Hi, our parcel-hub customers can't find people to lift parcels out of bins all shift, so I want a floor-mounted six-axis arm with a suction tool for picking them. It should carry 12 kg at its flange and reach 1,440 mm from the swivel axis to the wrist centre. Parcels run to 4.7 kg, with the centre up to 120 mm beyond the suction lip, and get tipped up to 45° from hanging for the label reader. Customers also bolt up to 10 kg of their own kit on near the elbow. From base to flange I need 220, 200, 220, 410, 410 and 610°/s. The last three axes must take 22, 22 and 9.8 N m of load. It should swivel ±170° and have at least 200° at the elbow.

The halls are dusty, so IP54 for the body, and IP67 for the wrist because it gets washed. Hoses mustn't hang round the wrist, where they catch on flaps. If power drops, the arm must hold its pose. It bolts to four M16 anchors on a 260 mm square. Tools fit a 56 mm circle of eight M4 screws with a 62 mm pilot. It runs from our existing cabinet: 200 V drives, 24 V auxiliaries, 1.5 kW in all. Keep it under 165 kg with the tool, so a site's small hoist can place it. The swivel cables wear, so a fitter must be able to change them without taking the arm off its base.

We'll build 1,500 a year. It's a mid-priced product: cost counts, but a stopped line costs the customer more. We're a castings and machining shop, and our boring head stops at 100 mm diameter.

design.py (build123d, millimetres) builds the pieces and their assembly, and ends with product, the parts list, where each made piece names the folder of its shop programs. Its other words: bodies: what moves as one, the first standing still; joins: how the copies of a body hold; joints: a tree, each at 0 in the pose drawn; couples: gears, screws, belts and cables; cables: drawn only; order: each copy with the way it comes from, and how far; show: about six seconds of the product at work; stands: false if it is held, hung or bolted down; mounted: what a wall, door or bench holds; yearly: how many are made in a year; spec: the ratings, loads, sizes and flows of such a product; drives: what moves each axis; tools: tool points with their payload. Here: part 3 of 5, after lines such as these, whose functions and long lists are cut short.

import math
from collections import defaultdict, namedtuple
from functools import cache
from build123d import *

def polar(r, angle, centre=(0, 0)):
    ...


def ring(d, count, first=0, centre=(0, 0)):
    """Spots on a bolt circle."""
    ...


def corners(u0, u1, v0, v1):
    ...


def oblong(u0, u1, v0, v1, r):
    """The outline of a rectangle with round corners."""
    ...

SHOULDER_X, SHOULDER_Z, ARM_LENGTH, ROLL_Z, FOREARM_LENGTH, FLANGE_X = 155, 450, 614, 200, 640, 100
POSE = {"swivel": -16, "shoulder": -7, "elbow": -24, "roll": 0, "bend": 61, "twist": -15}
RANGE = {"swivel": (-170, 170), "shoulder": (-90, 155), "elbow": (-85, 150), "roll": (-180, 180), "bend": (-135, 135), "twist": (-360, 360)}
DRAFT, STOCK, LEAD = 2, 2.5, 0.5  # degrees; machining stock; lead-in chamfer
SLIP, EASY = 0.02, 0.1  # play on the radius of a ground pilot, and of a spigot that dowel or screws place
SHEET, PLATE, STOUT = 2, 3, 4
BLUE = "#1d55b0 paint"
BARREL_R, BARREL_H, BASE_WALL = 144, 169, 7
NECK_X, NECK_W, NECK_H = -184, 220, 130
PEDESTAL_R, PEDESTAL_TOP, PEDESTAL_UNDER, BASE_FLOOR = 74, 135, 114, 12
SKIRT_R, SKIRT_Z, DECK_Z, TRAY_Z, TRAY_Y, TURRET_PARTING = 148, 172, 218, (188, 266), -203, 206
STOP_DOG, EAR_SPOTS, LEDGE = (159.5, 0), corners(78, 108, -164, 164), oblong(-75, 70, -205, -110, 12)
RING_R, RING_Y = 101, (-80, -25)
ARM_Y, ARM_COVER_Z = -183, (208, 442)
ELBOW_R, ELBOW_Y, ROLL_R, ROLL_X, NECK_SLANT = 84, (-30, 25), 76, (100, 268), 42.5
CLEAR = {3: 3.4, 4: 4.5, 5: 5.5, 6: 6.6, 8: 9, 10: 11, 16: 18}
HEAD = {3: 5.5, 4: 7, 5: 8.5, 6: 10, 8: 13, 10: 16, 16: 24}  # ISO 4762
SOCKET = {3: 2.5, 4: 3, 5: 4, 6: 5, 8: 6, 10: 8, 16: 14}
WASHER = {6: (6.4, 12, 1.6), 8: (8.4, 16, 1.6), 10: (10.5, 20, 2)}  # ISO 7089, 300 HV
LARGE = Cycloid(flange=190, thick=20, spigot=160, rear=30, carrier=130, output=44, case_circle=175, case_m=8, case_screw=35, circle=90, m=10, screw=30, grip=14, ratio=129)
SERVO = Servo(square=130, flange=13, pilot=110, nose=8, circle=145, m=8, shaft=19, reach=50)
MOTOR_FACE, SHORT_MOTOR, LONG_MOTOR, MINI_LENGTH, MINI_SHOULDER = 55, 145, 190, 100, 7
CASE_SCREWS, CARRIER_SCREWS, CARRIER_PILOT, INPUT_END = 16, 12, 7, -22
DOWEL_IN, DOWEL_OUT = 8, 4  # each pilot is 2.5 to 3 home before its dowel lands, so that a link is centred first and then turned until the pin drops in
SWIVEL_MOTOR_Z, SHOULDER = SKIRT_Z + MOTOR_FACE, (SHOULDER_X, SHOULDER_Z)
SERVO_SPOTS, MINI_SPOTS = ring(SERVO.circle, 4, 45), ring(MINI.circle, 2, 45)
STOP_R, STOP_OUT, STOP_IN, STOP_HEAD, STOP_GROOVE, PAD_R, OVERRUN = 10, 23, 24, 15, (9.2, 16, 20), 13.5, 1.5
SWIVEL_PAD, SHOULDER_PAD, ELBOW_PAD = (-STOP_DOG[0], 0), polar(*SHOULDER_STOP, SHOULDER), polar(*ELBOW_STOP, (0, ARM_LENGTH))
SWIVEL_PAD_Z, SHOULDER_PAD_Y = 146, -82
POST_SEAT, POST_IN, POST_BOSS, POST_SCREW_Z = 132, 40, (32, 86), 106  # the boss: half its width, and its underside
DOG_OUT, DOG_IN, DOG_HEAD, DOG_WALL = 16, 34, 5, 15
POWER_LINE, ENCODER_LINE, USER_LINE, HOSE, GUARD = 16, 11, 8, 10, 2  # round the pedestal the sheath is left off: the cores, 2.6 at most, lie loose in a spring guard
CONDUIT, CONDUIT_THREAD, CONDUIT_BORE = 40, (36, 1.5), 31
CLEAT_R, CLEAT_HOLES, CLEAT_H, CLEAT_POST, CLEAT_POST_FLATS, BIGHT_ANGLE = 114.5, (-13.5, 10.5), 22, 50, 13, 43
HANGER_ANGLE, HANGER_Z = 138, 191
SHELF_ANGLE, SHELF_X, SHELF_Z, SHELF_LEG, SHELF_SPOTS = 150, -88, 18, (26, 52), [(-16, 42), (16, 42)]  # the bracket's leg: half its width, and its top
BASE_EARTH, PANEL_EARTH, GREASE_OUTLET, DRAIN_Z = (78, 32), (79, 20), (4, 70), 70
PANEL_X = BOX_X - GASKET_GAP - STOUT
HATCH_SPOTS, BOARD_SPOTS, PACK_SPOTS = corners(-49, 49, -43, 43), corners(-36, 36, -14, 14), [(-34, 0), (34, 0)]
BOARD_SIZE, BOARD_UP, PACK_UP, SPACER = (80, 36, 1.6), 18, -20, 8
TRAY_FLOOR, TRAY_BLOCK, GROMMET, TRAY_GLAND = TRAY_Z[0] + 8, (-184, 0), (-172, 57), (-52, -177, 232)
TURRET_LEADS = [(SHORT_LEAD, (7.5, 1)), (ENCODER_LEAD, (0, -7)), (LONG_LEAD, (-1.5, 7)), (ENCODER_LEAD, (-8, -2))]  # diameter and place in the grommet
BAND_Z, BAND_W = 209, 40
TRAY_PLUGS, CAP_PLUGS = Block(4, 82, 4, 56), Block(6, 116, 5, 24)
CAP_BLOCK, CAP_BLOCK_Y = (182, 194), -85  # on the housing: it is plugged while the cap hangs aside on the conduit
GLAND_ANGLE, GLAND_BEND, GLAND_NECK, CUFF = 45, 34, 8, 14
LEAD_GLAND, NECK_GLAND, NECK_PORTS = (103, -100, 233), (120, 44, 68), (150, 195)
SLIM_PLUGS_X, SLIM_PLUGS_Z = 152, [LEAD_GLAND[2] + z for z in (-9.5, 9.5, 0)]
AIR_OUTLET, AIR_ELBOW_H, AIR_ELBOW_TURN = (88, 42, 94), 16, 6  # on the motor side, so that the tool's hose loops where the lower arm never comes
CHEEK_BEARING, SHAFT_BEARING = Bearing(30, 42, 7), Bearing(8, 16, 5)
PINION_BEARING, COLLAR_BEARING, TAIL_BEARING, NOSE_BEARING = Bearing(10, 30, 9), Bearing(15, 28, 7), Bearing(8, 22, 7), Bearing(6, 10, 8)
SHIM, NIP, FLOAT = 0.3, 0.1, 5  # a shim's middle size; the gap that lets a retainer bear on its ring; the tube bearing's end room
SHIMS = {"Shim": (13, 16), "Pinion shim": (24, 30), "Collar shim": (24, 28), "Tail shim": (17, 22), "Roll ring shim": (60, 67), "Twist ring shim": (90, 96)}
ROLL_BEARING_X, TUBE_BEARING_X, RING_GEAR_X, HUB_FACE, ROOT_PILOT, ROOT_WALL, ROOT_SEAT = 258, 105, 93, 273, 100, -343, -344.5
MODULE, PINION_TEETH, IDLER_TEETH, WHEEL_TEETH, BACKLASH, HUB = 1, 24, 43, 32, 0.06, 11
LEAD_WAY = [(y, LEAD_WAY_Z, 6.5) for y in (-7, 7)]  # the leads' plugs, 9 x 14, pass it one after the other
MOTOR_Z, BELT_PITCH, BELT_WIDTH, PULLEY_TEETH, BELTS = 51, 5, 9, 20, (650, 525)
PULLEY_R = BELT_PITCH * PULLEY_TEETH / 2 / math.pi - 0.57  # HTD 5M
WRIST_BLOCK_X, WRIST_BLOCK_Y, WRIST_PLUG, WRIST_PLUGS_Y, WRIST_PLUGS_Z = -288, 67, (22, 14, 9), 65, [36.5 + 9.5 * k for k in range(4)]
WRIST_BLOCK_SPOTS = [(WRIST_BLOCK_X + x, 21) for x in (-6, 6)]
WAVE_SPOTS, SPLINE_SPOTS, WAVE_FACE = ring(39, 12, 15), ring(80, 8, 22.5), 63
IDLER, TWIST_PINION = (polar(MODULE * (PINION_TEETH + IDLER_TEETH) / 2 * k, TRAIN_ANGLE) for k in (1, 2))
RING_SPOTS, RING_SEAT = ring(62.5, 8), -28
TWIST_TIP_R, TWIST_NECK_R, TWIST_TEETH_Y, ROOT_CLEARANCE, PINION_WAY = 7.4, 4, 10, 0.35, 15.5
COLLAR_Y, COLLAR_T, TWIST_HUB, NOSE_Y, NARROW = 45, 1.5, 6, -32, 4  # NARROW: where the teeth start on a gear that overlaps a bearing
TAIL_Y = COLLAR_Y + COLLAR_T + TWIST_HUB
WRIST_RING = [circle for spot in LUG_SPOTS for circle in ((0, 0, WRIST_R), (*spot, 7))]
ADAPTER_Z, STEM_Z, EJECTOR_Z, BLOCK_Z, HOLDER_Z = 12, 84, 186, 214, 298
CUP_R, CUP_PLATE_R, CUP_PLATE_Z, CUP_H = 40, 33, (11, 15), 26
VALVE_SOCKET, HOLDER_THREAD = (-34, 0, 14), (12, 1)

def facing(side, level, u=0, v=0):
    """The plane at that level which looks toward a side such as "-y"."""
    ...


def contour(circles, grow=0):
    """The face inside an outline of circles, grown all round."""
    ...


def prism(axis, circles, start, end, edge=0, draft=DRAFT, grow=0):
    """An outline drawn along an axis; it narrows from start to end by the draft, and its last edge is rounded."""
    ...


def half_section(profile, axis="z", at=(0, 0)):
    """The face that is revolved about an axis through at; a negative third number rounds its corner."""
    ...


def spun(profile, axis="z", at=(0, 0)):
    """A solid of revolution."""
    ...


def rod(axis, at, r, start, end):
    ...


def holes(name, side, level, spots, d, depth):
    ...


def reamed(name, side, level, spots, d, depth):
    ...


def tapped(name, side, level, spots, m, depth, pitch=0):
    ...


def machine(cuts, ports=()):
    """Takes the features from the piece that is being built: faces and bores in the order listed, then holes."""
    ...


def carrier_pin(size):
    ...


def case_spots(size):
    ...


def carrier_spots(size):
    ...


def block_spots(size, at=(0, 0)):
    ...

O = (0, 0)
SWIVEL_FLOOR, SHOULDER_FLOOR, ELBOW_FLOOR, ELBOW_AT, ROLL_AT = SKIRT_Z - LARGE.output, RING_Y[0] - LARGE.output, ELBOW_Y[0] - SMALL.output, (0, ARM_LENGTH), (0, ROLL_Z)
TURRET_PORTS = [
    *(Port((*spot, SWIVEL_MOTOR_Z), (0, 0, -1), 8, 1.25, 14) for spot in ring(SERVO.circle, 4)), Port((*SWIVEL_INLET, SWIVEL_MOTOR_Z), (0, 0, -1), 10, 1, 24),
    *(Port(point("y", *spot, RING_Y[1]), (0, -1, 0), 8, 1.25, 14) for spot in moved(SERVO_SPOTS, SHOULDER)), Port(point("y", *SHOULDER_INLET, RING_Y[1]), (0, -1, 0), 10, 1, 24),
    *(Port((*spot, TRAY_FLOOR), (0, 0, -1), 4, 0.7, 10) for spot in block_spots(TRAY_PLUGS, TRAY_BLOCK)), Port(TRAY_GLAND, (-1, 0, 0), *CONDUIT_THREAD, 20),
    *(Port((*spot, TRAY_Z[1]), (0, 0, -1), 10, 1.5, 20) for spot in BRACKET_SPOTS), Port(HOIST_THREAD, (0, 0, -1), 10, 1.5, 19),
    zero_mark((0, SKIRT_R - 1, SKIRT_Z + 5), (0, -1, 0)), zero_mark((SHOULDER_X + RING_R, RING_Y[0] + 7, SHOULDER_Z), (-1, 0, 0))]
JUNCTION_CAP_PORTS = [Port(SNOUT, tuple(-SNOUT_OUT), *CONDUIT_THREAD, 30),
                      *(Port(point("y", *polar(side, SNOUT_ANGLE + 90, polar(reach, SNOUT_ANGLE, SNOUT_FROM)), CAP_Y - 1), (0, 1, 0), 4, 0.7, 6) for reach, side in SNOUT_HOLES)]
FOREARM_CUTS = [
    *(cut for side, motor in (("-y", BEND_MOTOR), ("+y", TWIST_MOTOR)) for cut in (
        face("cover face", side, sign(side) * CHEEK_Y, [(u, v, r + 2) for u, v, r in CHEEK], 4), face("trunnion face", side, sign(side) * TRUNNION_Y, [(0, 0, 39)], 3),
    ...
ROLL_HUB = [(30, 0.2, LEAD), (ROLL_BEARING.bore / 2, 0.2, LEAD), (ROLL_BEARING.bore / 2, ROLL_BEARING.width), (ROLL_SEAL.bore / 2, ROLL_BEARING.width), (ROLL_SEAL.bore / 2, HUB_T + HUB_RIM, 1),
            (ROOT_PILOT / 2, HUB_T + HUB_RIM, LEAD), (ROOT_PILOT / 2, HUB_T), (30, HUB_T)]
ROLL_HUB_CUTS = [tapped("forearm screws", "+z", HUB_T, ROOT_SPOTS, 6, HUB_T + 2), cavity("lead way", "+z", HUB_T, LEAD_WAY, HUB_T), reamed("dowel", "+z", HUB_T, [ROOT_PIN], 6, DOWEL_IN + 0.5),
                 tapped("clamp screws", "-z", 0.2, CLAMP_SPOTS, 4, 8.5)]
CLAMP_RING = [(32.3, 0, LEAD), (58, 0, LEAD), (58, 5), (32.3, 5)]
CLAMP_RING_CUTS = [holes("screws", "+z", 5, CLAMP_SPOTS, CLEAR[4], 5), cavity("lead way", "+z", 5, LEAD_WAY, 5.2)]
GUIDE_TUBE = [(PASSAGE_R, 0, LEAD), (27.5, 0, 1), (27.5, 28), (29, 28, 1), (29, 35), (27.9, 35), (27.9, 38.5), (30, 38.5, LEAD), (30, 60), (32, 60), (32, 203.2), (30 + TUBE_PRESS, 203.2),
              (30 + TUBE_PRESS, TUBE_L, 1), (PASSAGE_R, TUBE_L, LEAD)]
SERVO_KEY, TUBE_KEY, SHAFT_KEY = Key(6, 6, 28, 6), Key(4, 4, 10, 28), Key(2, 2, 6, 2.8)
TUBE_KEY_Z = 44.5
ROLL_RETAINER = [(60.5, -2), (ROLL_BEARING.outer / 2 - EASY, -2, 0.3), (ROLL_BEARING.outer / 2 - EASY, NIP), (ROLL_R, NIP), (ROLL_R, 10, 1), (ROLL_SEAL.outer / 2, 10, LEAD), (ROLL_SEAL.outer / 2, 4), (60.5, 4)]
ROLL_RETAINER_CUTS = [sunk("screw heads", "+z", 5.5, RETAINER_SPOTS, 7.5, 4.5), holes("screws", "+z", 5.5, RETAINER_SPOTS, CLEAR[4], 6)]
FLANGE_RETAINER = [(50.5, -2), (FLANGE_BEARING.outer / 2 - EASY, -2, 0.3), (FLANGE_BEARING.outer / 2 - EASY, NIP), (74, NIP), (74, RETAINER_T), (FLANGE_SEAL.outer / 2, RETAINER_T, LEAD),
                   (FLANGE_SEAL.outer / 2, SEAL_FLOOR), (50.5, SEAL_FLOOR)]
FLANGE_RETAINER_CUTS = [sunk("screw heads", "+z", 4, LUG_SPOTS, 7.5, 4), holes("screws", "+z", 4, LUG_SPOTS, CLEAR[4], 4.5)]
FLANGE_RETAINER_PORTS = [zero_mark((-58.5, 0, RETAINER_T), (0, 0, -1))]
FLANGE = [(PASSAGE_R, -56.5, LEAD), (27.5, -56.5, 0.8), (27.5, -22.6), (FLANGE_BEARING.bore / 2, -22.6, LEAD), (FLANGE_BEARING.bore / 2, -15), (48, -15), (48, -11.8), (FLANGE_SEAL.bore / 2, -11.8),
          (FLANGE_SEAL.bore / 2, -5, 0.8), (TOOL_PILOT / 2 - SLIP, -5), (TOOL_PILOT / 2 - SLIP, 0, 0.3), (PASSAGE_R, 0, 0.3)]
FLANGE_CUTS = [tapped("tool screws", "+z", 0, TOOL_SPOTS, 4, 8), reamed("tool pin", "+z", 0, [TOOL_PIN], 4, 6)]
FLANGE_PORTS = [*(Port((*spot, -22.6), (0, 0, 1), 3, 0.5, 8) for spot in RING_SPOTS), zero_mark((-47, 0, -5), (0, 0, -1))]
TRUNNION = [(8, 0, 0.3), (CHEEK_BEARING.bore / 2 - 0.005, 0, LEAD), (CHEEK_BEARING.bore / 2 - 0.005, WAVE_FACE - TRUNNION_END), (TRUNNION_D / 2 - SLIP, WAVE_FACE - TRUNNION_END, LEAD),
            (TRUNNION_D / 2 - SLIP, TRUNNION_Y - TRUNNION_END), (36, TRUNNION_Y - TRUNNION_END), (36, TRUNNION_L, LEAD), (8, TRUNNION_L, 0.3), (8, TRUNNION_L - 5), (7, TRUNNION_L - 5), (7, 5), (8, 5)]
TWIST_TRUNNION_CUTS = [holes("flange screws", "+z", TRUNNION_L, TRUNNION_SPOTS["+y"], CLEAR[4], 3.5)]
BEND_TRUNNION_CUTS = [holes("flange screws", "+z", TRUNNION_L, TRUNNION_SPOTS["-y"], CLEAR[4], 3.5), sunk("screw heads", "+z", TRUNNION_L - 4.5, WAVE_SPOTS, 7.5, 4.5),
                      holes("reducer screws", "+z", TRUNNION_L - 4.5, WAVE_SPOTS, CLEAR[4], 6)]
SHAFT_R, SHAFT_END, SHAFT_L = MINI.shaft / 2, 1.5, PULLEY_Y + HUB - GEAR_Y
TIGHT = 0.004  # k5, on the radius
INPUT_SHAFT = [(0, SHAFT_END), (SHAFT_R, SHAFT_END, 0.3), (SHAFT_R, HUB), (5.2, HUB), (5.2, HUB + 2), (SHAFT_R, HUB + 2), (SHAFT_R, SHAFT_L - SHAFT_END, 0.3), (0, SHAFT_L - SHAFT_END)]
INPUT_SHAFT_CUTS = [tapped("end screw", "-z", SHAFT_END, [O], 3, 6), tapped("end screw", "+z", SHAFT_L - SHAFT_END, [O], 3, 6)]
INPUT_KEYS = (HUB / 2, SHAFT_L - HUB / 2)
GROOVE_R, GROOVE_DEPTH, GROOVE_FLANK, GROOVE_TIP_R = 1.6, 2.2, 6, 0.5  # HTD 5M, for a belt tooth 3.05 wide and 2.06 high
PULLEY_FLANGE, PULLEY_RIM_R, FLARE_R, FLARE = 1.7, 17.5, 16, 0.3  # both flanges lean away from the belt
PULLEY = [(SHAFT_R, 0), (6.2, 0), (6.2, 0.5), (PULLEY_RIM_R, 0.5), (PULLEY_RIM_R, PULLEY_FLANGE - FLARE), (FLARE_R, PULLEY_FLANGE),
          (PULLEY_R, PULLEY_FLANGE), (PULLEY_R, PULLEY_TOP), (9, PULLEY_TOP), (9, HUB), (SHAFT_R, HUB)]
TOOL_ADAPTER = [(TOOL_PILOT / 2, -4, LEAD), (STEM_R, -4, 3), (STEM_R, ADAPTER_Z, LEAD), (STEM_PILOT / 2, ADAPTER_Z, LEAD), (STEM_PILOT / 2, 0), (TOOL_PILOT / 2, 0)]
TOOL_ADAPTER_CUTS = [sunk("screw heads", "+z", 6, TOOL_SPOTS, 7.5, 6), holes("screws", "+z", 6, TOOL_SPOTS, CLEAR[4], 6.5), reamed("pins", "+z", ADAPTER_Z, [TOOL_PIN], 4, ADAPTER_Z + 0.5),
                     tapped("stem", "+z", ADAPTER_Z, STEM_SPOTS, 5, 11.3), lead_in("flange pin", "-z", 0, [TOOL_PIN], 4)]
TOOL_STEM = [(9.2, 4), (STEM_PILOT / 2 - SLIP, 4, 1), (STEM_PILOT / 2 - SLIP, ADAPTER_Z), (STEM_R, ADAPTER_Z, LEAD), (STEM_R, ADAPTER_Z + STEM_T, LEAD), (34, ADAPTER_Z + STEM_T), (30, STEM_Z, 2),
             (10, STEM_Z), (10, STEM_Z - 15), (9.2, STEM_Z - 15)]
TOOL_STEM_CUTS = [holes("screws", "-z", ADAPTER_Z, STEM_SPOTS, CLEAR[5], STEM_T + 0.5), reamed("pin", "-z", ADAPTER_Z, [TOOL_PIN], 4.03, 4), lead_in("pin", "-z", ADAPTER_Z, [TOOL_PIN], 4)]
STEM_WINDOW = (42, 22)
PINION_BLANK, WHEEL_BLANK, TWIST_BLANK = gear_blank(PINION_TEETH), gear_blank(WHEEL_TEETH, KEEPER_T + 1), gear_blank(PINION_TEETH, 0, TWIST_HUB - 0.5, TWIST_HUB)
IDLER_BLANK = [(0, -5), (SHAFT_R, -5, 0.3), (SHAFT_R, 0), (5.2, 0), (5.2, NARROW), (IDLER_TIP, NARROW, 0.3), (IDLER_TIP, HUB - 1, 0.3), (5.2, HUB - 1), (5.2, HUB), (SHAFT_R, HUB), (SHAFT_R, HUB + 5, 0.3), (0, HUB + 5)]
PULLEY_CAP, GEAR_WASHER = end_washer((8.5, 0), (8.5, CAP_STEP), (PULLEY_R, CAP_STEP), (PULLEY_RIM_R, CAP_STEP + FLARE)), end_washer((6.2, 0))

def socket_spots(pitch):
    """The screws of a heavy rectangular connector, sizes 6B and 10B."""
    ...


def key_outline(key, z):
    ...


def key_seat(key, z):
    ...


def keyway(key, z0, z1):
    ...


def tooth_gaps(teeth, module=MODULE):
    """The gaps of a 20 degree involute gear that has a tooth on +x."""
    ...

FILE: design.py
def make_roll_hub():
    with BuildPart() as hub:
        revolve(half_section(ROLL_HUB), Axis.Z)
        machine(ROLL_HUB_CUTS)
    return hub.part


def make_clamp_ring():
    with BuildPart() as clamp:
        revolve(half_section(CLAMP_RING), Axis.Z)
        machine(CLAMP_RING_CUTS)
    return clamp.part


def make_guide_tube():
    with BuildPart() as tube:
        revolve(half_section(GUIDE_TUBE), Axis.Z)
        key_seat(TUBE_KEY, TUBE_KEY_Z)
    return tube.part


def make_roll_retainer():
    with BuildPart() as retainer:
        revolve(half_section(ROLL_RETAINER), Axis.Z)
        machine(ROLL_RETAINER_CUTS)
    return retainer.part


def make_flange_retainer():
    with BuildPart() as retainer:
        revolve(half_section(FLANGE_RETAINER), Axis.Z)
        extrude(contour(WRIST_RING), amount=10, both=True, mode=Mode.INTERSECT)
        machine(FLANGE_RETAINER_CUTS, FLANGE_RETAINER_PORTS)
    return retainer.part


def make_flange():
    with BuildPart() as flange:
        revolve(half_section(FLANGE), Axis.Z)
        machine(FLANGE_CUTS, FLANGE_PORTS)
    return flange.part


def make_bend_trunnion():
    with BuildPart() as trunnion:
        revolve(half_section(TRUNNION), Axis.Z)
        machine(BEND_TRUNNION_CUTS)
    return trunnion.part


def make_twist_trunnion():
    with BuildPart() as trunnion:
        revolve(half_section(TRUNNION), Axis.Z)
        machine(TWIST_TRUNNION_CUTS)
    return trunnion.part


def make_input_shaft():
    with BuildPart() as shaft:
        revolve(half_section(INPUT_SHAFT), Axis.Z)
        machine(INPUT_SHAFT_CUTS)
        for z in INPUT_KEYS:
            key_seat(SHAFT_KEY, z)
    return shaft.part


def spur_gear(blank, teeth):
    with BuildPart() as gear:
        revolve(half_section(blank), Axis.Z)
        extrude(tooth_gaps(teeth), amount=HUB, dir=(0, 0, 1), mode=Mode.SUBTRACT)
        keyway(SHAFT_KEY, 0, HUB)
    return gear.part


def make_spur_pinion():
    return spur_gear(PINION_BLANK, PINION_TEETH)


def make_spur_wheel():
    return spur_gear(WHEEL_BLANK, WHEEL_TEETH)


def make_twist_wheel():
    return spur_gear(TWIST_BLANK, PINION_TEETH)


def make_idler_gear():
    with BuildPart() as gear:
        revolve(half_section(IDLER_BLANK), Axis.Z)
        extrude(tooth_gaps(IDLER_TEETH), amount=HUB, dir=(0, 0, 1), mode=Mode.SUBTRACT)
    return gear.part


def belt_groove():
    """The outline of the groove on +x: a round root, flared flanks, and tip radii that run into the pulley's rim."""
    root = (PULLEY_R - GROOVE_DEPTH + GROOVE_R, 0)
    across = GROOVE_R + GROOVE_TIP_R - root[0] * math.sin(math.radians(GROOVE_FLANK))
    angle = GROOVE_FLANK + math.degrees(math.asin(across / (PULLEY_R - GROOVE_TIP_R)))
    side = [(*polar(PULLEY_R - GROOVE_TIP_R, angle), -GROOVE_TIP_R), (*polar(0.2, angle + 90, polar(PULLEY_R, angle)), 0), (*polar(PULLEY_R + 4, angle), 0)]
    return [(*root, GROOVE_R), *((u, -v, r) for u, v, r in side), *side[::-1]]

def make_pulley():
    with BuildPart() as pulley:
        revolve(half_section(PULLEY), Axis.Z)
        with BuildSketch(Plane.XY.offset(PULLEY_FLANGE)):
            with PolarLocations(0, PULLEY_TEETH):
                add(contour(belt_groove()))
        extrude(amount=HUB, mode=Mode.SUBTRACT)
        keyway(SHAFT_KEY, 0, HUB)
    return pulley.part


def make_pulley_cap():
    with BuildPart() as cap:
        revolve(half_section(PULLEY_CAP), Axis.Z)
    return cap.part


def make_gear_washer():
    with BuildPart() as washer:
        revolve(half_section(GEAR_WASHER), Axis.Z)
    return washer.part


def make_tool_adapter():
    with BuildPart() as adapter:
        revolve(half_section(TOOL_ADAPTER), Axis.Z)
        machine(TOOL_ADAPTER_CUTS)
    return adapter.part


def make_tool_stem():
    with BuildPart() as stem:
        revolve(half_section(TOOL_STEM), Axis.Z)
        with BuildSketch(Plane.YZ):
            with Locations((0, STEM_WINDOW[0])):
                Circle(STEM_WINDOW[1] / 2)
        extrude(amount=40, both=True, mode=Mode.SUBTRACT)
        machine(TOOL_STEM_CUTS)
    return stem.part


def make_backup_board():
    """Keeps the six encoders counting from the battery while the cabinet is off"""
    with BuildPart() as board:
        with BuildSketch():
            Rectangle(*BOARD_SIZE[:2])
            with Locations(*BOARD_SPOTS):
                Circle(1.6, mode=Mode.SUBTRACT)
        extrude(amount=BOARD_SIZE[2])
    return board.part


# ---- Bought: motors. The flange face is z = 0, the shaft points to -z and the sockets to +x.
# The small motors have flying leads with keyed plugs in place of sockets; these leave their outlets along the frame.
POWER_OUTLET, ENCODER_OUTLET = (23.6, 6, MINI_LENGTH - 20), (23, -6, MINI_LENGTH - 2)


def motor_lengths(size, length):
    """Where the stator ends and where the brake ends."""
    return (length - 62, length - 30) if size is SERVO else (length - 40, length - 18)


def motor_body(size, z0, z1):
    """A length of a motor's square frame, fluted so that a driver reaches the flange screws."""
    half, flute = (60, 15) if size is SERVO else (20, 4.6)
    frame = prism("z", oblong(-half, half, -half, half, half / 6), z0, z1, draft=0)
    return frame.cut(*(rod("z", spot, flute, z0, z1) for spot in ring(size.circle + flute / 4, 4, 45)))


def make_motor_stator(size, length):
    end, half = motor_lengths(size, length)[0], size.square / 2
    with BuildPart() as stator:
        with BuildSketch():
            RectangleRounded(size.square, size.square, 0.3 * half if size is SERVO else 2)
            with Locations(*(SERVO_SPOTS if size is SERVO else MINI_SPOTS)):
                Circle(CLEAR[size.m] / 2, mode=Mode.SUBTRACT)
        extrude(amount=size.flange)
        pilot = size.pilot / 2 - SLIP
        if size is SERVO:
            revolve(half_section([(0, 0), (pilot, 0), (pilot, -2.6), (pilot - 1.6, -2.6), (pilot - 1.6, -5.4), (pilot, -5.4), (pilot, -size.nose, LEAD), (0, -size.nose)]), Axis.Z)
            with BuildSketch(Plane.XY.offset(size.flange)):
                Circle(57)
                with PolarLocations(59, 36):
                    Rectangle(8, 4)
            extrude(amount=22)
            add(motor_body(size, size.flange + 22, end))
        else:
            add([rod("z", O, pilot, -size.nose, 0), motor_body(size, size.flange, end)])
        revolve(half_section(rotor_section(size, length, 0.05, 0.5)), Axis.Z, mode=Mode.SUBTRACT)
    return stator.part


def rotor_section(size, length, play=0, gap=0):
    """Shaft, magnet pack, brake disc and code disc; with play and gap, the room in which they run."""
    stator, brake = motor_lengths(size, length)
    journal, pack, shoulder = (12.5, 34, -size.nose - 1) if size is SERVO else (5.2, 10, -MINI_SHOULDER)
    section = [(0, -size.reach), (size.shaft / 2, -size.reach, 0.3), (size.shaft / 2, shoulder), (journal + play, shoulder)]
    for r, z0, z1 in ((pack, size.flange + 6, stator - 6), (pack * 1.2, stator + 6, stator + 10), (pack * 0.9, brake + 5, brake + 7)):
        section += [(journal + play, z0 - gap), (r + gap, z0 - gap), (r + gap, z1 + gap), (journal + play, z1 + gap)]
    return section[:-1] + [(0, brake + 7 + gap)]


def make_motor_rotor(size, length):
    with BuildPart() as rotor:
        revolve(half_section(rotor_section(size, length)), Axis.Z)
        key_seat(*((SERVO_KEY, SERVO_KEY_Z) if size is SERVO else (SHAFT_KEY, -MINI_SHOULDER - HUB / 2)))
        machine([tapped("end screw", "-z", -size.reach, [O], *((6, 16) if size is SERVO else (3, 6)))])
    return rotor.part


def make_motor_brake(size, length):
    z0, z1 = motor_lengths(size, length)
    with BuildPart() as brake:
        add(motor_body(size, z0, z1))
        add(prism("x", oblong(-15, 15, z0 + 3, z1 - 3, 4), 58, 78, 2, 0) if size is SERVO else prism("x", oblong(1, 11, z0 + 8, POWER_OUTLET[2], 1), 19, 27.5, 0, 0))
        revolve(half_section(rotor_section(size, length, 0.05, 0.5)), Axis.Z, mode=Mode.SUBTRACT)
    return brake.part


def make_motor_encoder(size, length):
    z0 = motor_lengths(size, length)[1]
    with BuildPart() as encoder:
        add(prism("z", [(0, 0, 46)], z0, length, 6) if size is SERVO else motor_body(size, z0, length))
        add(rod("x", (0, z0 + 13), 9, 40, 60) if size is SERVO else prism("x", oblong(-11, -1, z0 + 4, ENCODER_OUTLET[2], 1), 19, 26.5, 0, 0))
        revolve(half_section(rotor_section(size, length, 0.05, 0.5)), Axis.Z, mode=Mode.SUBTRACT)
    return encoder.part


# ---- Bought: reducers, whose inner teeth are left out
SERVO_KEY_Z = -31


def make_reducer_case(size):
    spigot, bore, front = size.spigot / 2 - SLIP, size.carrier / 2 + 0.03, CARRIER_PILOT + 1 - size.output
    with BuildPart() as case:
        revolve(half_section([(bore, front), (spigot, front, 1), (spigot, -size.thick), (size.flange / 2, -size.thick, LEAD), (size.flange / 2, 0, LEAD), (spigot, 0),
                              (spigot, 5.6), (spigot - 1.6, 5.6), (spigot - 1.6, 8.4), (spigot, 8.4), (spigot, size.rear, 1), (bore, size.rear),
                              (bore, size.rear - 12.05), (bore - 8, size.rear - 12.05), (bore - 8, 18.05 - size.output), (bore, 18.05 - size.output)]), Axis.Z)
        machine([holes("screws", "+z", 0, case_spots(size), CLEAR[size.case_m], size.thick)])
    return case.part


def carrier_taps(size):
    return tapped("screws", "-z", -size.output, carrier_spots(size), size.m, size.screw - size.grip + 3)


def make_reducer_carrier(size):
    r, front = size.carrier / 2 - SLIP, -size.output
    with BuildPart() as carrier:
        revolve(half_section([(19, front), (21.6, front), (21.6, front + 1.6), (24.4, front + 1.6), (24.4, front), (r, front, LEAD), (r, front + 18), (r - 8, front + 18),
                              (r - 8, size.rear - 12), (r, size.rear - 12), (r, size.rear), (19, size.rear, 1)]), Axis.Z)
        machine([carrier_taps(size), reamed("dowel", "-z", front, [carrier_pin(size)], 6, DOWEL_IN + 0.5)])
    return carrier.part


def make_input_gear():
    bottom = MOTOR_FACE - SERVO.reach
    with BuildPart() as gear:
        revolve(half_section([(3.3, INPUT_END), (12, INPUT_END, LEAD), (12, -2), (18, -2, 1), (18, 44, 1), (SERVO.shaft / 2, 44, LEAD), (SERVO.shaft / 2, bottom), (3.3, bottom)]), Axis.Z)
        extrude([gap.moved(Pos(0, 0, INPUT_END)) for gap in tooth_gaps(14, 1.5)], amount=14, dir=(0, 0, 1), mode=Mode.SUBTRACT)
        keyway(SERVO_KEY, bottom, 44)
    return gear.part


def make_circular_spline():
    """The output of the strain-wave unit, with the inner race of its crossed rollers; z is the distance from the forearm's middle."""
    with BuildPart() as spline:
        revolve(half_section([(0, 35), (25 - SLIP, 35, LEAD), (25 - SLIP, 37), (45, 37), (45, 44, LEAD), (30, 44), (30, 47), (32.5, 49.5), (30, 52), (30, 54), (25.6, 54), (25.6, 39), (0, 39)]), Axis.Z)
        machine([holes("screws", "+z", 44, SPLINE_SPOTS, CLEAR[4], 7)])
    return spline.part


FLEXSPLINE_TAPS = tapped("screws", "+z", WAVE_FACE, WAVE_SPOTS, 4, 8.5)


def make_flexspline():
    with BuildPart() as spline:
        revolve(half_section([(30.05, 44.5), (35.5, 44.5), (35.5, WAVE_FACE, LEAD), (15, WAVE_FACE, LEAD), (15, 54.5), (25, 54.5), (25, 42), (25.5, 42), (25.5, 54.5), (30.05, 54.5),
                              (30.05, 52.02), (32.57, 49.5), (30.05, 46.98)]), Axis.Z)
        machine([FLEXSPLINE_TAPS])
    return spline.part


def make_wave_generator():
    with BuildPart() as wave:
        revolve(half_section([(SHAFT_R, 42), (8, 42), (8, 45), (19, 45), (19, 42), (24.95, 42), (24.95, 50), (8, 50), (8, 53), (SHAFT_R, 53, 0.3)]), Axis.Z)
        keyway(SHAFT_KEY, 42, 53)
    return wave.part


ROLL_PINION_THREAD = (8, 1, HUB + 5, HUB - 2)


def make_roll_pinion():
    """Its nut draws wheel and inner rings against the collar. Pinions and rings are drawn as their blanks"""
    journal, collar, end = PINION_BEARING.bore / 2 + TIGHT, -2 * PINION_BEARING.width, ROLL_PINION_THREAD[2]
    with BuildPart() as pinion:
        revolve(half_section([(0, -46), (5.6, -46, LEAD), (6, -29), (6, collar - 3), (7, collar - 2), (7, collar), (journal, collar), (journal, -0.3, 0.3),
                              (SHAFT_R, -0.3), (SHAFT_R, end, LEAD), (0, end)]), Axis.Z)
        key_seat(SHAFT_KEY, HUB / 2)
    return pinion.part


def make_twist_pinion():
    """z is the distance from the wrist's middle. The collar takes the thrust both ways; its bearing goes on over the teeth, which are drawn to their tips"""
    nose, journal, hub = NOSE_BEARING.bore / 2, COLLAR_BEARING.bore / 2 + TIGHT, COLLAR_Y + COLLAR_T
    tip, land, end = NOSE_Y - NOSE_BEARING.width + 0.5, COLLAR_Y - COLLAR_BEARING.width, TAIL_Y + TAIL_BEARING.width
    with BuildPart() as pinion:
        revolve(half_section([(0, tip), (nose, tip, LEAD), (nose, NOSE_Y + 1), (TWIST_NECK_R, NOSE_Y + 3), (TWIST_NECK_R, TWIST_TEETH_Y, -1.5), (TWIST_TIP_R, TWIST_TEETH_Y, 1),
                              (TWIST_TIP_R, land - 1), (journal, land), (journal, COLLAR_Y), (9, COLLAR_Y), (9, hub), (SHAFT_R + TIGHT, hub), (SHAFT_R + TIGHT, end, 0.3), (0, end)]), Axis.Z)
        key_seat(SHAFT_KEY, hub + TWIST_HUB / 2)
    return pinion.part


def make_roll_ring_gear():
    with BuildPart() as gear:
        revolve(half_section([(30.01, 0), (43, 0), (43, -9.2), (54, -9.2, LEAD), (54, 6, LEAD), (36, 6), (36, 11), (33.5, 11), (33.5, 12 - SHIM), (30.01, 12 - SHIM, LEAD)]), Axis.Z)
        keyway(TUBE_KEY, 0, 12)
    return gear.part


def make_twist_ring_gear():
    """Drawn to the roots of its teeth, which stand 3.15 higher"""
    root = TWIST_PINION[0] + TWIST_TIP_R + ROOT_CLEARANCE - FLANGE_X
    with BuildPart() as gear:
        revolve(half_section([(27.5 + SLIP, RING_SEAT), (35, RING_SEAT), (35, root), (42, root, 0.3), (42, -26.3), (48, -26.3), (48, -23 - SHIM),
                              (44.95, -23 - SHIM), (44.95, -23), (27.5 + SLIP, -23, LEAD)]), Axis.Z)
        machine([holes("screws", "+z", -23, RING_SPOTS, CLEAR[3], 9)])
    return gear.part


def make_belt(centres):
    """Its teeth are left off"""
    with BuildPart() as belt:
        with BuildSketch():
            SlotCenterToCenter(centres, 2 * PULLEY_R + 3.4)
            SlotCenterToCenter(centres, 2 * PULLEY_R, mode=Mode.SUBTRACT)
        extrude(amount=BELT_WIDTH)
    return belt.part


# ---- Bought: bearings, seals and fasteners
def make_inner_ring(size):
    """With its rollers or balls as one ring"""
    r, middle, half = size.bore / 2, (size.bore + size.outer) / 4, size.width / 2
    land, roller = middle - 0.1 * (middle - r), 0.6 * (middle - r)
    with BuildPart() as inner:
        revolve(half_section([(r, 0, LEAD), (land, 0), (land, half - roller), (land + roller, half), (land, half + roller), (land, size.width), (r, size.width, LEAD)]), Axis.Z)
    return inner.part


def make_outer_ring(size):
    r, middle, half = size.outer / 2, (size.bore + size.outer) / 4, size.width / 2
    land, roller = middle + 0.1 * (r - middle), 0.4 * (r - middle) + 0.06
    with BuildPart() as outer:
        revolve(half_section([(land, 0), (r, 0, LEAD), (r, size.width, LEAD), (land, size.width), (land, half + roller), (land + roller, half), (land, half - roller)]), Axis.Z)
    return outer.part


def make_small_ring(bore, outer):
    """The outer ring is drawn in one with seals and balls, which run in the inner ring's groove"""
    with BuildPart() as race:
        revolve(half_section([(bore / 2, 0), (outer / 2, 0), (outer / 2, SHAFT_BEARING.width), (bore / 2, SHAFT_BEARING.width)]), Axis.Z)
        if outer == SHAFT_BEARING.outer:
            revolve(half_section(corners(5.35, bore / 2, 0.3, SHAFT_BEARING.width - 0.3)), Axis.Z)
            revolve(half_section(corners(4.95, 5.35, 1.53, 3.47)), Axis.Z)
        else:
            revolve(half_section(corners(4.9, 5.35, 1.5, 3.5)), Axis.Z, mode=Mode.SUBTRACT)
    return race.part


def make_nose_bearing():
    """Cup and needles as one ring"""
    r, outer, width = NOSE_BEARING.bore / 2 + SLIP, NOSE_BEARING.outer / 2 + 0.01, NOSE_BEARING.width
    with BuildPart() as cup:
        revolve(half_section([(r, 0), (outer, 0, LEAD), (outer, width, LEAD), (r, width, 0.3)]), Axis.Z)
    return cup.part


def make_lip_seal(size):
    """Its lip is drawn 0.15 into the shaft."""
    r, outer, w = size.bore / 2, size.outer / 2, size.width
    with BuildPart() as seal:
        revolve(half_section([(outer, 0, LEAD), (outer, w, LEAD), (r + 0.5, w), (r + 0.5, w - 1.5), (r - 0.15, 1.6), (r + 0.6, 0.8), (r + 1.5, 0.8), (r + 1.5, w - 1.5), (outer - 1.5, w - 1.5), (outer - 1.5, 0)]), Axis.Z)
    return seal.part


def make_o_ring(bore):
    with BuildPart() as o_ring:
        Torus(bore / 2 + 1, 1)
    return o_ring.part


def hex_socket(flats, top, depth):
    extrude(Face(Wire.make_polygon([(*polar(flats / math.sqrt(3), 60 * k), top) for k in range(6)])), amount=depth, dir=(0, 0, -1), mode=Mode.SUBTRACT)


def hexagon(flats, z0, z1):
    extrude(Face(Wire.make_polygon([(*polar(flats / math.sqrt(3), 60 * k), z0) for k in range(6)])), amount=z1 - z0, dir=(0, 0, 1))


def shank(m, length, top=0):
    return [(0, -length), (m / 2, -length, min(0.12 * m, 0.6)), (m / 2, top)]


def make_screw(m, length):
    with BuildPart() as screw:
        revolve(half_section([*shank(m, length), (HEAD[m] / 2, 0), (HEAD[m] / 2, m, 0.09 * m), (0, m)]), Axis.Z)
        hex_socket(SOCKET[m], m, 0.55 * m)
    return screw.part


def make_button_screw(m, length):
    with BuildPart() as screw:
        revolve(half_section([*shank(m, length), (0.95 * m, 0), (0.95 * m, 0.55 * m, -0.46 * m), (0, 0.55 * m)]), Axis.Z)
        hex_socket(0.6 * m, 0.55 * m, 0.4 * m)
    return screw.part


def make_sunk_screw(m, length):
    with BuildPart() as screw:
        revolve(half_section([*shank(m, length, -0.62 * m), (1.12 * m, 0), (0, 0)]), Axis.Z)
        hex_socket(0.6 * m, 0, 0.4 * m)
    return screw.part


def make_washer(bore, outer, thickness):
    with BuildPart() as washer:
        revolve(half_section(corners(bore / 2, outer / 2, 0, thickness)), Axis.Z)
    return washer.part


def make_pinion_nut():
    with BuildPart() as nut:
        hexagon(13, 0, 4)
        Hole(ROLL_PINION_THREAD[0] / 2)
    return nut.part


def make_dowel(d, length):
    with BuildPart() as dowel:
        revolve(half_section([(0, 0), (d / 2, 0, d / 10), (d / 2, length, d / 10), (0, length)]), Axis.Z)
    return dowel.part


def make_key(key):
    with BuildPart() as part:
        extrude(key_outline(key, 0), amount=key.height)
    return part.part


def make_lock_nut():
    with BuildPart() as nut:
        revolve(half_section([(29, 0), (37, 0, 1), (37, 8, LEAD), (29, 8)]), Axis.Z)
        with PolarLocations(37, 4):
            Box(5, 6, 20, mode=Mode.SUBTRACT)
    return nut.part


def make_screw_plug(m, length=8):
    with BuildPart() as plug:
        revolve(half_section([*shank(m, length), (0, 0)]), Axis.Z)
        hex_socket(m / 2, 0, 4)
    return plug.part


def make_tube_elbow(m, height):
    """A push-in swivel elbow whose tube leaves toward -x."""
    with BuildPart() as elbow:
        revolve(half_section([*shank(m, 10), (7, 0), (7, height), (0, height)]), Axis.Z)
        hexagon(max(17, m + 3), 0, 6)
        add(rod("x", (0, height), 8.5, -24, 9))
        add([rod("z", O, m / 2 - 3, -10, 0), rod("z", O, 3, -10, height), rod("x", (0, height), 5, -24, 5)], mode=Mode.SUBTRACT)
    return elbow.part


def make_stop_pad():
    r, z0, z1 = STOP_GROOVE
    bore = STOP_R - 0.1
    with BuildPart() as pad:
        revolve(half_section([(bore, 0, LEAD), (PAD_R, 0, LEAD), (PAD_R, STOP_OUT, LEAD), (bore, STOP_OUT), (bore, z1), (r, z1), (r, z0), (bore, z0)]), Axis.Z)
    return pad.part


def make_shim(name):
    bore, outer = SHIMS[name]
    return make_washer(bore + 0.1, outer - 0.1, SHIM)


def make_swivel_seal():
    """It lies on the barrel's rim; its lip is drawn 0.5 into the skirt"""
    r, top = BARREL_R - BASE_WALL + 1, SKIRT_Z - BARREL_H + 0.5
    with BuildPart() as seal:
        revolve(half_section([(r, 0), (r + 5, 0), (r + 5, 1.4), (r + 2.5, 1.4), (r + 5.5, top), (r + 4, top), (r, 1.4)]), Axis.Z)
    return seal.part


# ---- Bought: connectors, harness fittings and the tool's air parts
def make_harness_socket(pitch):
    with BuildPart() as socket:
        with BuildSketch():
            RectangleRounded(43, pitch + 10, 4)
            with Locations(*socket_spots(pitch)):
                Circle(CLEAR[4] / 2, mode=Mode.SUBTRACT)
        extrude(amount=4)
        for size, z0, z1, mode in (((40, pitch - 10), 4, 28, Mode.ADD), ((33, pitch - 20), -16, 0, Mode.ADD), ((34, pitch - 16), 14, 28, Mode.SUBTRACT)):
            with BuildSketch(Plane.XY.offset(z0)):
                RectangleRounded(*size, 3)
            extrude(amount=z1 - z0, mode=mode)
        with BuildSketch(Plane.XY.offset(14)):
            with GridLocations(7, 7, 4, (pitch - 24) // 7):
                Circle(1.2)
        extrude(amount=10)
    return socket.part


def make_user_socket():
    with BuildPart() as socket:
        revolve(half_section([*shank(20, 10), (13, 0), (13, 8), (16, 8), (16, 22, 1.5), (0, 22)]), Axis.Z)
        hexagon(30, 0, 4)
    return socket.part


def make_air_fitting():
    with BuildPart() as fitting:
        revolve(half_section([*shank(16, 12), (8.5, 0), (8.5, 16, 1), (0, 16)]), Axis.Z)
        hexagon(19, 0, 7)
        revolve(half_section([(0, -12), (5, -12), (5, 0), (4, 0), (4, 4), (5, 4), (5, 16), (0, 16)]), Axis.Z, mode=Mode.SUBTRACT)
    return fitting.part


def make_blanking_plug():
    with BuildPart() as plug:
        revolve(half_section([(0, 4), (5 + SLIP, 4, LEAD), (5 + SLIP, 18), (6.5, 18), (6.5, 22, 1), (0, 22)]), Axis.Z)
    return plug.part


def make_earth_lug():
    """Drawn in one with its toothed washer"""
    with BuildPart() as lug:
        with BuildSketch():
            add(contour([(0, 0, 4.5), (9, 0, 2)]))
            Circle(CLEAR[4] / 2, mode=Mode.SUBTRACT)
        extrude(amount=2)
        add(rod("x", (0, 3), 2.8, 7, 16))
    return lug.part


def make_lead_gland(size, leads):
    """Both halves and the slit insert are drawn as one"""
    r = size.flats / 2 - 1
    with BuildPart() as gland:
        revolve(half_section([*shank(size.m, 8), (r, 0), (r, 16, -3), (0, 16)]), Axis.Z)
        hexagon(size.flats, 0, 5)
        add([rod("z", spot, d / 2, -8, 16) for d, spot in leads], mode=Mode.SUBTRACT)
    return gland.part


def make_conduit_gland(bend):
    """A straight or angled end fitting with one bore all through; its cuff takes the conduit."""
    bore, wall, socket = CONDUIT_BORE / 2, 19, CONDUIT / 2 + 0.2
    with BuildPart() as gland:
        revolve(half_section([*shank(CONDUIT_THREAD[0], 12), (wall, 0), (wall, GLAND_NECK), (0, GLAND_NECK)]), Axis.Z)
        hexagon(41, 0, 5)
        Cylinder(bore, 40, mode=Mode.SUBTRACT)
        if bend:
            revolve(gland.faces().sort_by(Axis.Z)[-1], Axis((0, GLAND_BEND, GLAND_NECK), (-1, 0, 0)), bend)
        with Locations(cuff(bend)):
            add(spun([(bore, -CUFF), (23, -CUFF, 1), (23, 0, 1), (socket, 0), (socket, 4 - CUFF), (bore, 4 - CUFF)]))
    return gland.part


def cuff(bend):
    """The mouth of a conduit gland."""
    return Pos(0, GLAND_BEND, GLAND_NECK) * Rot(-bend, 0, 0) * Pos(0, -GLAND_BEND, CUFF)


def make_cleat(*lines):
    """Its screw closes it on two lines and the ends of their spring guards. Both halves are drawn as one"""
    with BuildPart() as cleat:
        with BuildSketch(Plane.XZ):
            add(contour(oblong(CLEAT_HOLES[0] - 11, CLEAT_HOLES[1] + 8.5, 0, CLEAT_H, 3)))
            for x, d in zip(CLEAT_HOLES, lines):
                with Locations((x, CLEAT_H / 2)):
                    Circle((d + GUARD) / 2, mode=Mode.SUBTRACT)
        extrude(amount=8, both=True)
        Hole(CLEAR[6] / 2)
    return cleat.part


def make_conduit_clip():
    with BuildPart() as clip:
        with BuildSketch(Plane.XZ):
            with Locations((0, 17)):
                RectangleRounded(48, 34, 3)
            with Locations((0, 25)):
                Circle(20.2, mode=Mode.SUBTRACT)
        extrude(amount=6, both=True)
        revolve(half_section([(0, 0), (2.75, 0), (2.75, 1.6), (5.65, 4.5), (5.65, 8), (0, 8)]), Axis.Z, mode=Mode.SUBTRACT)
    return clip.part


def make_grommet():
    with BuildPart() as grommet:
        revolve(half_section([(0, -2), (16.5, -2), (16.5, 0), (14, 0), (14, SHEET), (17, SHEET), (17, SHEET + 3, -2), (0, SHEET + 3)]), Axis.Z)
        add([rod("z", spot, d / 2, -2, SHEET + 3) for d, spot in TURRET_LEADS], mode=Mode.SUBTRACT)
    return grommet.part


def make_lead_bush():
    with BuildPart() as bush:
        extrude(contour(LEAD_WAY, 0.03), amount=5, dir=(0, 0, 1))
        extrude(contour(LEAD_WAY, 1.2), amount=1.5, dir=(0, 0, -1))
        extrude(contour(LEAD_WAY, -0.7), amount=5, both=True, mode=Mode.SUBTRACT)
        fillet(bush.faces().sort_by(Axis.Z)[0].inner_wires()[0].edges(), 0.8)
    return bush.part


def make_plug_block(size):
    """A frame of modules, each with two keyed plugs of 16 x 16 that pass the conduit's fittings"""
    with BuildPart() as block:
        with BuildSketch():
            SlotCenterToCenter(size.pitch, 12, rotation=90)
            with Locations(*block_spots(size)):
                Circle(CLEAR[size.m] / 2, mode=Mode.SUBTRACT)
        extrude(amount=5)
        with BuildSketch():
            with GridLocations(16.5, 17.5, 2, size.modules):
                RectangleRounded(16, 16, 2)
        extrude(amount=size.height)
    return block.part


def make_cap_plug_block():
    """On its side it also takes the three slim plugs of motor 4 and the valve lead"""
    with BuildPart() as block:
        add(make_plug_block(CAP_PLUGS))
        with Locations(*((SLIM_PLUGS_X - CAP_BLOCK[0], z - CAP_BLOCK[1], CAP_BLOCK_Y - LEAD_GLAND[1]) for z in SLIM_PLUGS_Z)):
            Box(*WRIST_PLUG, align=(Align.MIN, Align.CENTER, Align.CENTER))
    return block.part


def make_wrist_plug_block():
    """In the forearm's frame: four in-line plugs on a holder, in the window of the left cheek"""
    length, width, height = WRIST_PLUG
    with BuildPart() as block:
        with BuildSketch(facing("-y", WRIST_BLOCK_Y + 5)):
            add(contour(oblong(WRIST_BLOCK_X - 10.5, WRIST_BLOCK_X + 10.5, 16, WRIST_PLUGS_Z[-1], 3)))
            with Locations(*WRIST_BLOCK_SPOTS):
                Circle(CLEAR[4] / 2, mode=Mode.SUBTRACT)
        extrude(amount=5)
        with Locations(*((WRIST_BLOCK_X, WRIST_PLUGS_Y, z) for z in WRIST_PLUGS_Z)):
            Box(length, width, height)
    return block.part


def make_battery_pack():
    with BuildPart() as pack:
        with BuildSketch():
            RectangleRounded(76, 31, 3)
            with Locations(*PACK_SPOTS):
                Circle(CLEAR[3] / 2, mode=Mode.SUBTRACT)
        extrude(amount=3)
        with BuildSketch(Plane.YZ):
            with Locations((0, 9.5)):
                SlotOverall(30, 15)
        extrude(amount=27, both=True)
    return pack.part


def make_spacer(m, flats, length, stud):
    with BuildPart() as spacer:
        revolve(half_section([*shank(m, stud), (0, 0)]), Axis.Z)
        hexagon(flats, 0, length)
        with Locations((0, 0, length)):
            Hole(m / 2, 2 * m)
    return spacer.part


CLEAT_POST_TAPS = [tapped("deck screw", "-z", 0, [O], 6, 12), tapped("cleat screw", "+z", CLEAT_POST, [O], 6, 12)]


def make_cleat_post():
    with BuildPart() as post:
        hexagon(CLEAT_POST_FLATS, 0, CLEAT_POST)
        machine(CLEAT_POST_TAPS)
    return post.part


def make_arm_band():
    around = [(-92, ARM_Y + 9, 11), (-1, ARM_Y + 10, 12), (-6, -125.4, 17), (-86, -125.4, 17)]
    with BuildPart() as band:
        with BuildSketch():
            add(contour(around, 1.5))
            add(contour(around), mode=Mode.SUBTRACT)
        extrude(amount=BAND_W)
    return band.part


def make_ejector():
    length = EJECTOR_Z - STEM_Z
    with BuildPart() as ejector:
        revolve(half_section([(4, 4), (5, 4), (5, -12), (10, -12, LEAD), (10, 0), (24, 0, 1), (24, 12), (36, 34, -20), (36, 62, -20), (28, 82, -3), (21, 82), (21, length, 1), (10, length),
                              (10, length + 10, LEAD), (4, length + 10)]), Axis.Z)
        add(rod("z", VALVE_SOCKET[:2], 5, VALVE_SOCKET[2], 44))
        add([rod("x", (0, 91), 4, 16, 22).rotate(Axis.Z, angle) for angle in range(20, 380, 45)], mode=Mode.SUBTRACT)  # the mouths of its silencer
    return ejector.part


def make_cup_holder():
    length, stud = HOLDER_Z - BLOCK_Z, HOLDER_THREAD[0] / 2
    with BuildPart() as holder:
        revolve(half_section([(2.5, -12), (stud, -12, LEAD), (stud, 0), (7.5, 0), (7.5, length), (stud, length), (stud, length + 12, LEAD), (2.5, length + 12)]), Axis.Z)
    return holder.part


def make_cup_plate():
    """The cup's own backing plate, to which its maker bonds the rubber"""
    bore, (back, front) = HOLDER_THREAD[0] / 2, CUP_PLATE_Z
    with BuildPart() as plate:
        hexagon(19, 0, back)
        revolve(half_section([(0, back), (CUP_PLATE_R, back, 1), (CUP_PLATE_R, front), (0, front)]), Axis.Z)
        Hole(bore)
    return plate.part


def make_suction_cup():
    """Its lip gives 5, and the parcel then seats on ribs that the plate backs, so that it cannot fold"""
    back, seat_z = CUP_PLATE_Z[1], CUP_H - 5
    with BuildPart() as cup:
        revolve(half_section([(8, back), (CUP_PLATE_R + 2, back, 1), (CUP_PLATE_R + 3, seat_z - 1), (CUP_R, CUP_H), (CUP_R - 2, CUP_H), (CUP_PLATE_R + 0.5, seat_z), (CUP_PLATE_R - 1, back + 3), (8, back + 3)]), Axis.Z)
        with BuildSketch(Plane.XY.offset(back)):
            with PolarLocations(CUP_PLATE_R, 12):
                Rectangle(20, 4, align=(Align.MAX, Align.CENTER))
        extrude(amount=seat_z - back)
    return cup.part


# ---- Where each copy stands, on which body, and in which order it goes in
# Cap screws are class 12.9; on their washers in aluminium, M6, M8 and M10 are drawn to 11, 20 and 32 kN.
# Screws, nuts, plugs and the tool's threads go in with a sealing thread locker, but for the two earth screws;
# gear cases, retainers, trunnions, the forearm's root face, the connector box, the junction cap and the tray lid are bedded in liquid gasket. Neither is listed as a join
BASE = Location()
TURRET = Rot(0, 0, POSE["swivel"])
LOWER_ARM = TURRET * Pos(SHOULDER_X, 0, SHOULDER_Z) * Rot(0, POSE["shoulder"], 0)
ELBOW = LOWER_ARM * Pos(0, 0, ARM_LENGTH) * Rot(0, -POSE["elbow"], 0)
ROLL_AXIS = ELBOW * Pos(0, 0, ROLL_Z)
ROLLING = ROLL_AXIS * Rot(POSE["roll"], 0, 0)
FOREARM = ROLLING * Pos(FOREARM_LENGTH, 0, 0)
WRIST = FOREARM * Rot(0, POSE["bend"], 0)
TOOL = WRIST * Rot(POSE["twist"], 0, 0) * facing("+x", FLANGE_X).location
FLIP = Rot(180, 0, 0)
PLACES, BODIES, JOINS, JOINTS, COUPLES, MOTORS, FASTENERS = defaultdict(list), defaultdict(list, base=[]), [], [], [], {}, {}


def up(z):
    return Pos(0, 0, z)


def at(frame, side, level, spot=O):
    return frame * facing(side, level, *spot[:2]).location


def on(frame, side, level, spots):
    return [at(frame, side, level, spot) for spot in spots]


def where(frame, spot=(0, 0, 0)):
    return list((frame * Pos(*spot)).position)


def heading(frame, way=(0, 0, 1)):
    return list((frame * Pos(*way)).position - frame.position)


def fit(name, body, places, travel=40):
    """Places copies of a piece on a body. They come in along their own z, from below if the travel is negative."""
    places = places if isinstance(places, list) else [places]
    names = [f"{name}-{len(PLACES[name]) + k + 1}" for k in range(len(places))]
    PLACES[name] += places
    BODIES[body] += names
    return {"put": names, "from": heading(places[0], (0, 0, math.copysign(1, travel))), "travel": abs(travel)}


def copies(name, piece):
    return [place * piece for place in PLACES[name]]


def last(name):
    return f"{name}-{len(PLACES[name])}"


def together(*steps):
    return {**steps[0], "put": [copy for step in steps for copy in step["put"]]}


def by_way(step, frame, *moves):
    return {"put": step["put"], "path": [heading(frame, move) for move in moves]}


def bench(name, steps, frame, *moves):
    """A group that is built aside, and the way by which it goes in."""
    return [{"group": name, "steps": steps}, by_way({"put": ["@" + name]}, frame, *moves)]


def pressed(step, into, how="press"):
    JOINS.extend([copy, last(into), how] for copy in step["put"])
    return step


def screws(m, length, body, places, painted=False, travel=12):
    name = f"{'Painted screw' if painted else 'Screw'} M{m}x{length}"
    FASTENERS[name] = {"bought": f"ISO4762 M{m}x{length}", "finish": BLUE if painted else "blackened steel"}
    return fit(name, body, places, length + travel)


def dowels(d, body, places, into):
    return pressed(fit(f"Dowel {d}", body, places, 20), into)


def o_ring(bore, body, place):
    return {"put": fit(f"O-ring {bore}", body, place)["put"], "in_place": "opened"}  # the closed ring is stretched or laid into its groove


def washed_screws(m, length, body, heads, painted=False):
    """Screws on hardened washers, which spread their load on aluminium."""
    return [fit(f"Washer M{m}", body, [head * up(-WASHER[m][2]) for head in heads], 30), screws(m, length, body, heads, painted)]


def stop(body, place):
    """A padded steel post, which a lug meets a little beyond the controller's limits."""
    return [fit("Stop post", body, place), screws(6, 50, body, place * up(STOP_HEAD)), pressed(fit("Stop pad", body, place, 25), "Stop post", "snap")]


def blanked(body, place):
    """A push-in fitting with its plug, which the collet holds and not a press fit"""
    return [fit("Air fitting", body, place, 20), pressed(fit("Blanking plug", body, place, 20), "Air fitting")]


def key(name, body, place, *moves):
    return by_way(fit(name, body, place), place, *(moves or [(10, 0, 0)]))


def hinge(name, fixed, moving, frame, axis=(0, 0, 1)):
    limits = {"range": [end - POSE[name] for end in RANGE[name]]} if name in RANGE else {}
    JOINTS.append({"name": name, "type": "hinge", "on": fixed, "moves": moving, "at": where(frame), "axis": heading(frame, axis), **limits})


def couple(follows, drive, follower, driver, **how):
    COUPLES.append({"follows": follows, "drive": drive, "between": [follower, driver], **how})


def bearing(name, shaft, housing, place, travel=30, onto=None):
    inner = fit(name + " inner ring", shaft, place, travel)
    return together(pressed(inner, onto) if onto else inner, fit(name + " outer ring", housing, place, travel))


def motor(joint, name, body, place, phase=0):
    hinge(joint + " rotor", body, joint + " rotor", place)
    step = together(*(fit(f"{name} {part}", body, place) for part in ("stator", "brake", "encoder")), fit(name + " rotor", joint + " rotor", place * Rot(0, 0, phase)))
    MOTORS[joint] = [last(name + " stator"), last(name + " rotor")]
    return step


def keyed_hub(name, washer, body, place):
    """A gear or pulley on the end of a shaft, which points along z."""
    return [key("Shaft key", body, place * up(HUB / 2)), fit(name, body, place, 20), fit(washer, body, place * up(HUB), 10), fit("End screw", body, place * up(HUB + 2), 15)]


def reducer(name, size, housing, link, case, carrier):
    """A cycloidal reducer goes into its housing from the output side."""
    unit = [together(fit(name + " reducer case", housing, case), fit(name + " reducer carrier", link, carrier)), o_ring(size.spigot - 4, housing, case * up(7)),
            o_ring(44, link, carrier * up(0.8 - size.output)), dowels(6, link, on(carrier, "-z", DOWEL_IN - size.output, [carrier_pin(size)]), name + " reducer carrier")]
    return [*bench(last(name + " reducer case"), unit, case, (0, 0, -90)), screws(size.case_m, size.case_screw, housing, on(case, "-z", -size.thick, case_spots(size)))]


def main_motor(joint, name, size, carrier, ratio, body, case, turn, *moves):
    """A motor takes its input gear on the bench; turn points its sockets."""
    place, rotor = case * Rot(0, 0, turn) * up(MOTOR_FACE), joint + " rotor"
    steps = [motor(joint, name, body, place), o_ring(SERVO.pilot - 4, body, place * up(-4)), key("Motor key", rotor, place * up(SERVO_KEY_Z)),
             fit(size + " input gear", rotor, place * up(-MOTOR_FACE), -50), screws(6, 40, rotor, place * up(INPUT_END - MOTOR_FACE) * FLIP)]
    couple(rotor, joint, last(size + " input gear"), f"{size} reducer carrier-{carrier}", ratio=ratio, unit=True)
    return [*bench(joint + " motor", steps, case, *moves), screws(8, 25, body, on(place, "+z", SERVO.flange, SERVO_SPOTS), travel=320)]


def mouth(frame, port):
    """The place of what is screwed into a port."""
    return frame * Plane(origin=port.at, z_dir=-Vector(port.along)).location


def fittings(name, body, frame, ports, m, pitch):
    return [fit(name, body, mouth(frame, port), 20) for port in ports if (port.m, port.pitch) == (m, pitch)]


hinge("swivel", "base", "turret", TURRET)
hinge("shoulder", "turret", "lower arm", LOWER_ARM, (0, 1, 0))
hinge("elbow", "lower arm", "elbow housing", ELBOW, (0, -1, 0))
hinge("roll", "elbow housing", "forearm", ROLLING * Pos(HUB_FACE, 0, 0), (1, 0, 0))
hinge("bend", "forearm", "wrist", WRIST, (0, 1, 0))
hinge("twist", "wrist", "flange", TOOL)
SWIVEL_CASE, SWIVEL_CARRIER = TURRET * up(SKIRT_Z), up(SKIRT_Z)
SHOULDER_CASE, SHOULDER_CARRIER = at(TURRET, "+y", RING_Y[0], SHOULDER), at(LOWER_ARM, "+y", RING_Y[0])

ELBOW_CASE, ELBOW_CARRIER = at(ELBOW, "+y", ELBOW_Y[0]), at(LOWER_ARM, "+y", ELBOW_Y[0], ELBOW_AT)
TRAY_GLAND_AT, CAP_GLAND_AT = at(TURRET, "+x", TRAY_GLAND[0], TRAY_GLAND[1:]), mouth(ELBOW, JUNCTION_CAP_PORTS[0])
AIR_ELBOW_AT = at(ELBOW, "+y", AIR_OUTLET[1], AIR_OUTLET[::2]) * Rot(0, 0, AIR_ELBOW_TURN)
BASE_LUG, PANEL_LUG = at(BASE, "-x", NECK_X, BASE_EARTH) * Rot(0, 0, 180), at(BASE, "+x", PANEL_X + STOUT, PANEL_EARTH) * Rot(0, 0, 90)


def carrier_screws(size, body, carrier, how=washed_screws):
    return how(size.m, size.screw, body, on(carrier, "-z", -size.output - size.grip, carrier_spots(size)), True)


def base_steps():
    turret = [fit("Turret", "turret", TURRET), *reducer("Large", LARGE, "turret", "base", SWIVEL_CASE, SWIVEL_CARRIER),
              *reducer("Large", LARGE, "turret", "lower arm", SHOULDER_CASE, SHOULDER_CARRIER), *fittings("Grease plug", "turret", TURRET, TURRET_PORTS, 10, 1),
              *stop("turret", at(TURRET, "-y", SHOULDER_PAD_Y, SHOULDER_PAD)), fit("Stop dog", "turret", at(TURRET, "-z", SKIRT_Z, STOP_DOG)),
              screws(6, 50, "turret", at(TURRET, "-z", SKIRT_Z - DOG_HEAD, STOP_DOG))]
    post = at(BASE, "+z", SWIVEL_PAD_Z, SWIVEL_PAD)
    return [fit("Base", "base", BASE), fit("Swivel post", "base", post, 50), fit("Set screw", "base", at(BASE, "-x", SWIVEL_PAD[0] - STOP_R + SLIP - 16, (0, POST_SCREW_Z)), 20),
            pressed(fit("Stop pad", "base", post, 25), "Swivel post", "snap"), pressed(fit("Swivel seal", "base", up(BARREL_H)), "Base", "glue"),
            *bench("turret", turret, BASE, (0, 0, 80)), carrier_screws(LARGE, "base", SWIVEL_CARRIER, screws),
            fit("Grease elbow", "base", at(BASE, "-z", PEDESTAL_UNDER - STOCK), 20),
            *main_motor("swivel", "Short motor", "Large", 1, -LARGE.ratio, "turret", SWIVEL_CASE, 135, (0, 0, 60), (-25, 0, 0), (0, 0, 380)),
            *main_motor("shoulder", "Long motor", "Large", 2, LARGE.ratio, "turret", SHOULDER_CASE, 90, (0, 0, 160))]


def swivel_harness_steps():
    """The loops are pushed round the pedestal from the rear window, and their plugs are drawn up into the tray. The posts follow into their slots, and the bracket goes in last."""
    steps, shelf = [], [fit("Cleat bracket", "base", BASE)]
    for name, side in (("Power cleat", 1), ("Service cleat", -1)):
        head, foot = at(TURRET * Rot(0, 0, side * HANGER_ANGLE), "-z", HANGER_Z, (CLEAT_R, 0)), at(Rot(0, 0, side * SHELF_ANGLE), "+z", SHELF_Z + STOUT, (CLEAT_R, 0))
        hanger = [fit("Cleat post", "turret", head), fit(name, "turret", head * up(CLEAT_POST)), screws(6, 30, "turret", head * up(CLEAT_POST + CLEAT_H))]
        to_window = Vector(*polar(CLEAT_R, side * 157), HANGER_Z) - head.position
        steps += [*bench(name.lower() + " post", hanger, BASE, (0, 0, -83), tuple(to_window), (-120, 0, 0)), screws(6, 35, "turret", at(TURRET, "+z", DECK_Z, polar(CLEAT_R, side * HANGER_ANGLE)))]
        shelf += [fit(name, "base", foot), screws(6, 30, "base", foot * up(CLEAT_H))]
    return [*steps, *bench("cleat bracket", shelf, BASE, (-1, 0, 0), (0, 0, 26), (-130, 0, 0)), screws(6, 16, "base", on(BASE, "-x", SHELF_X - STOUT, SHELF_SPOTS))]
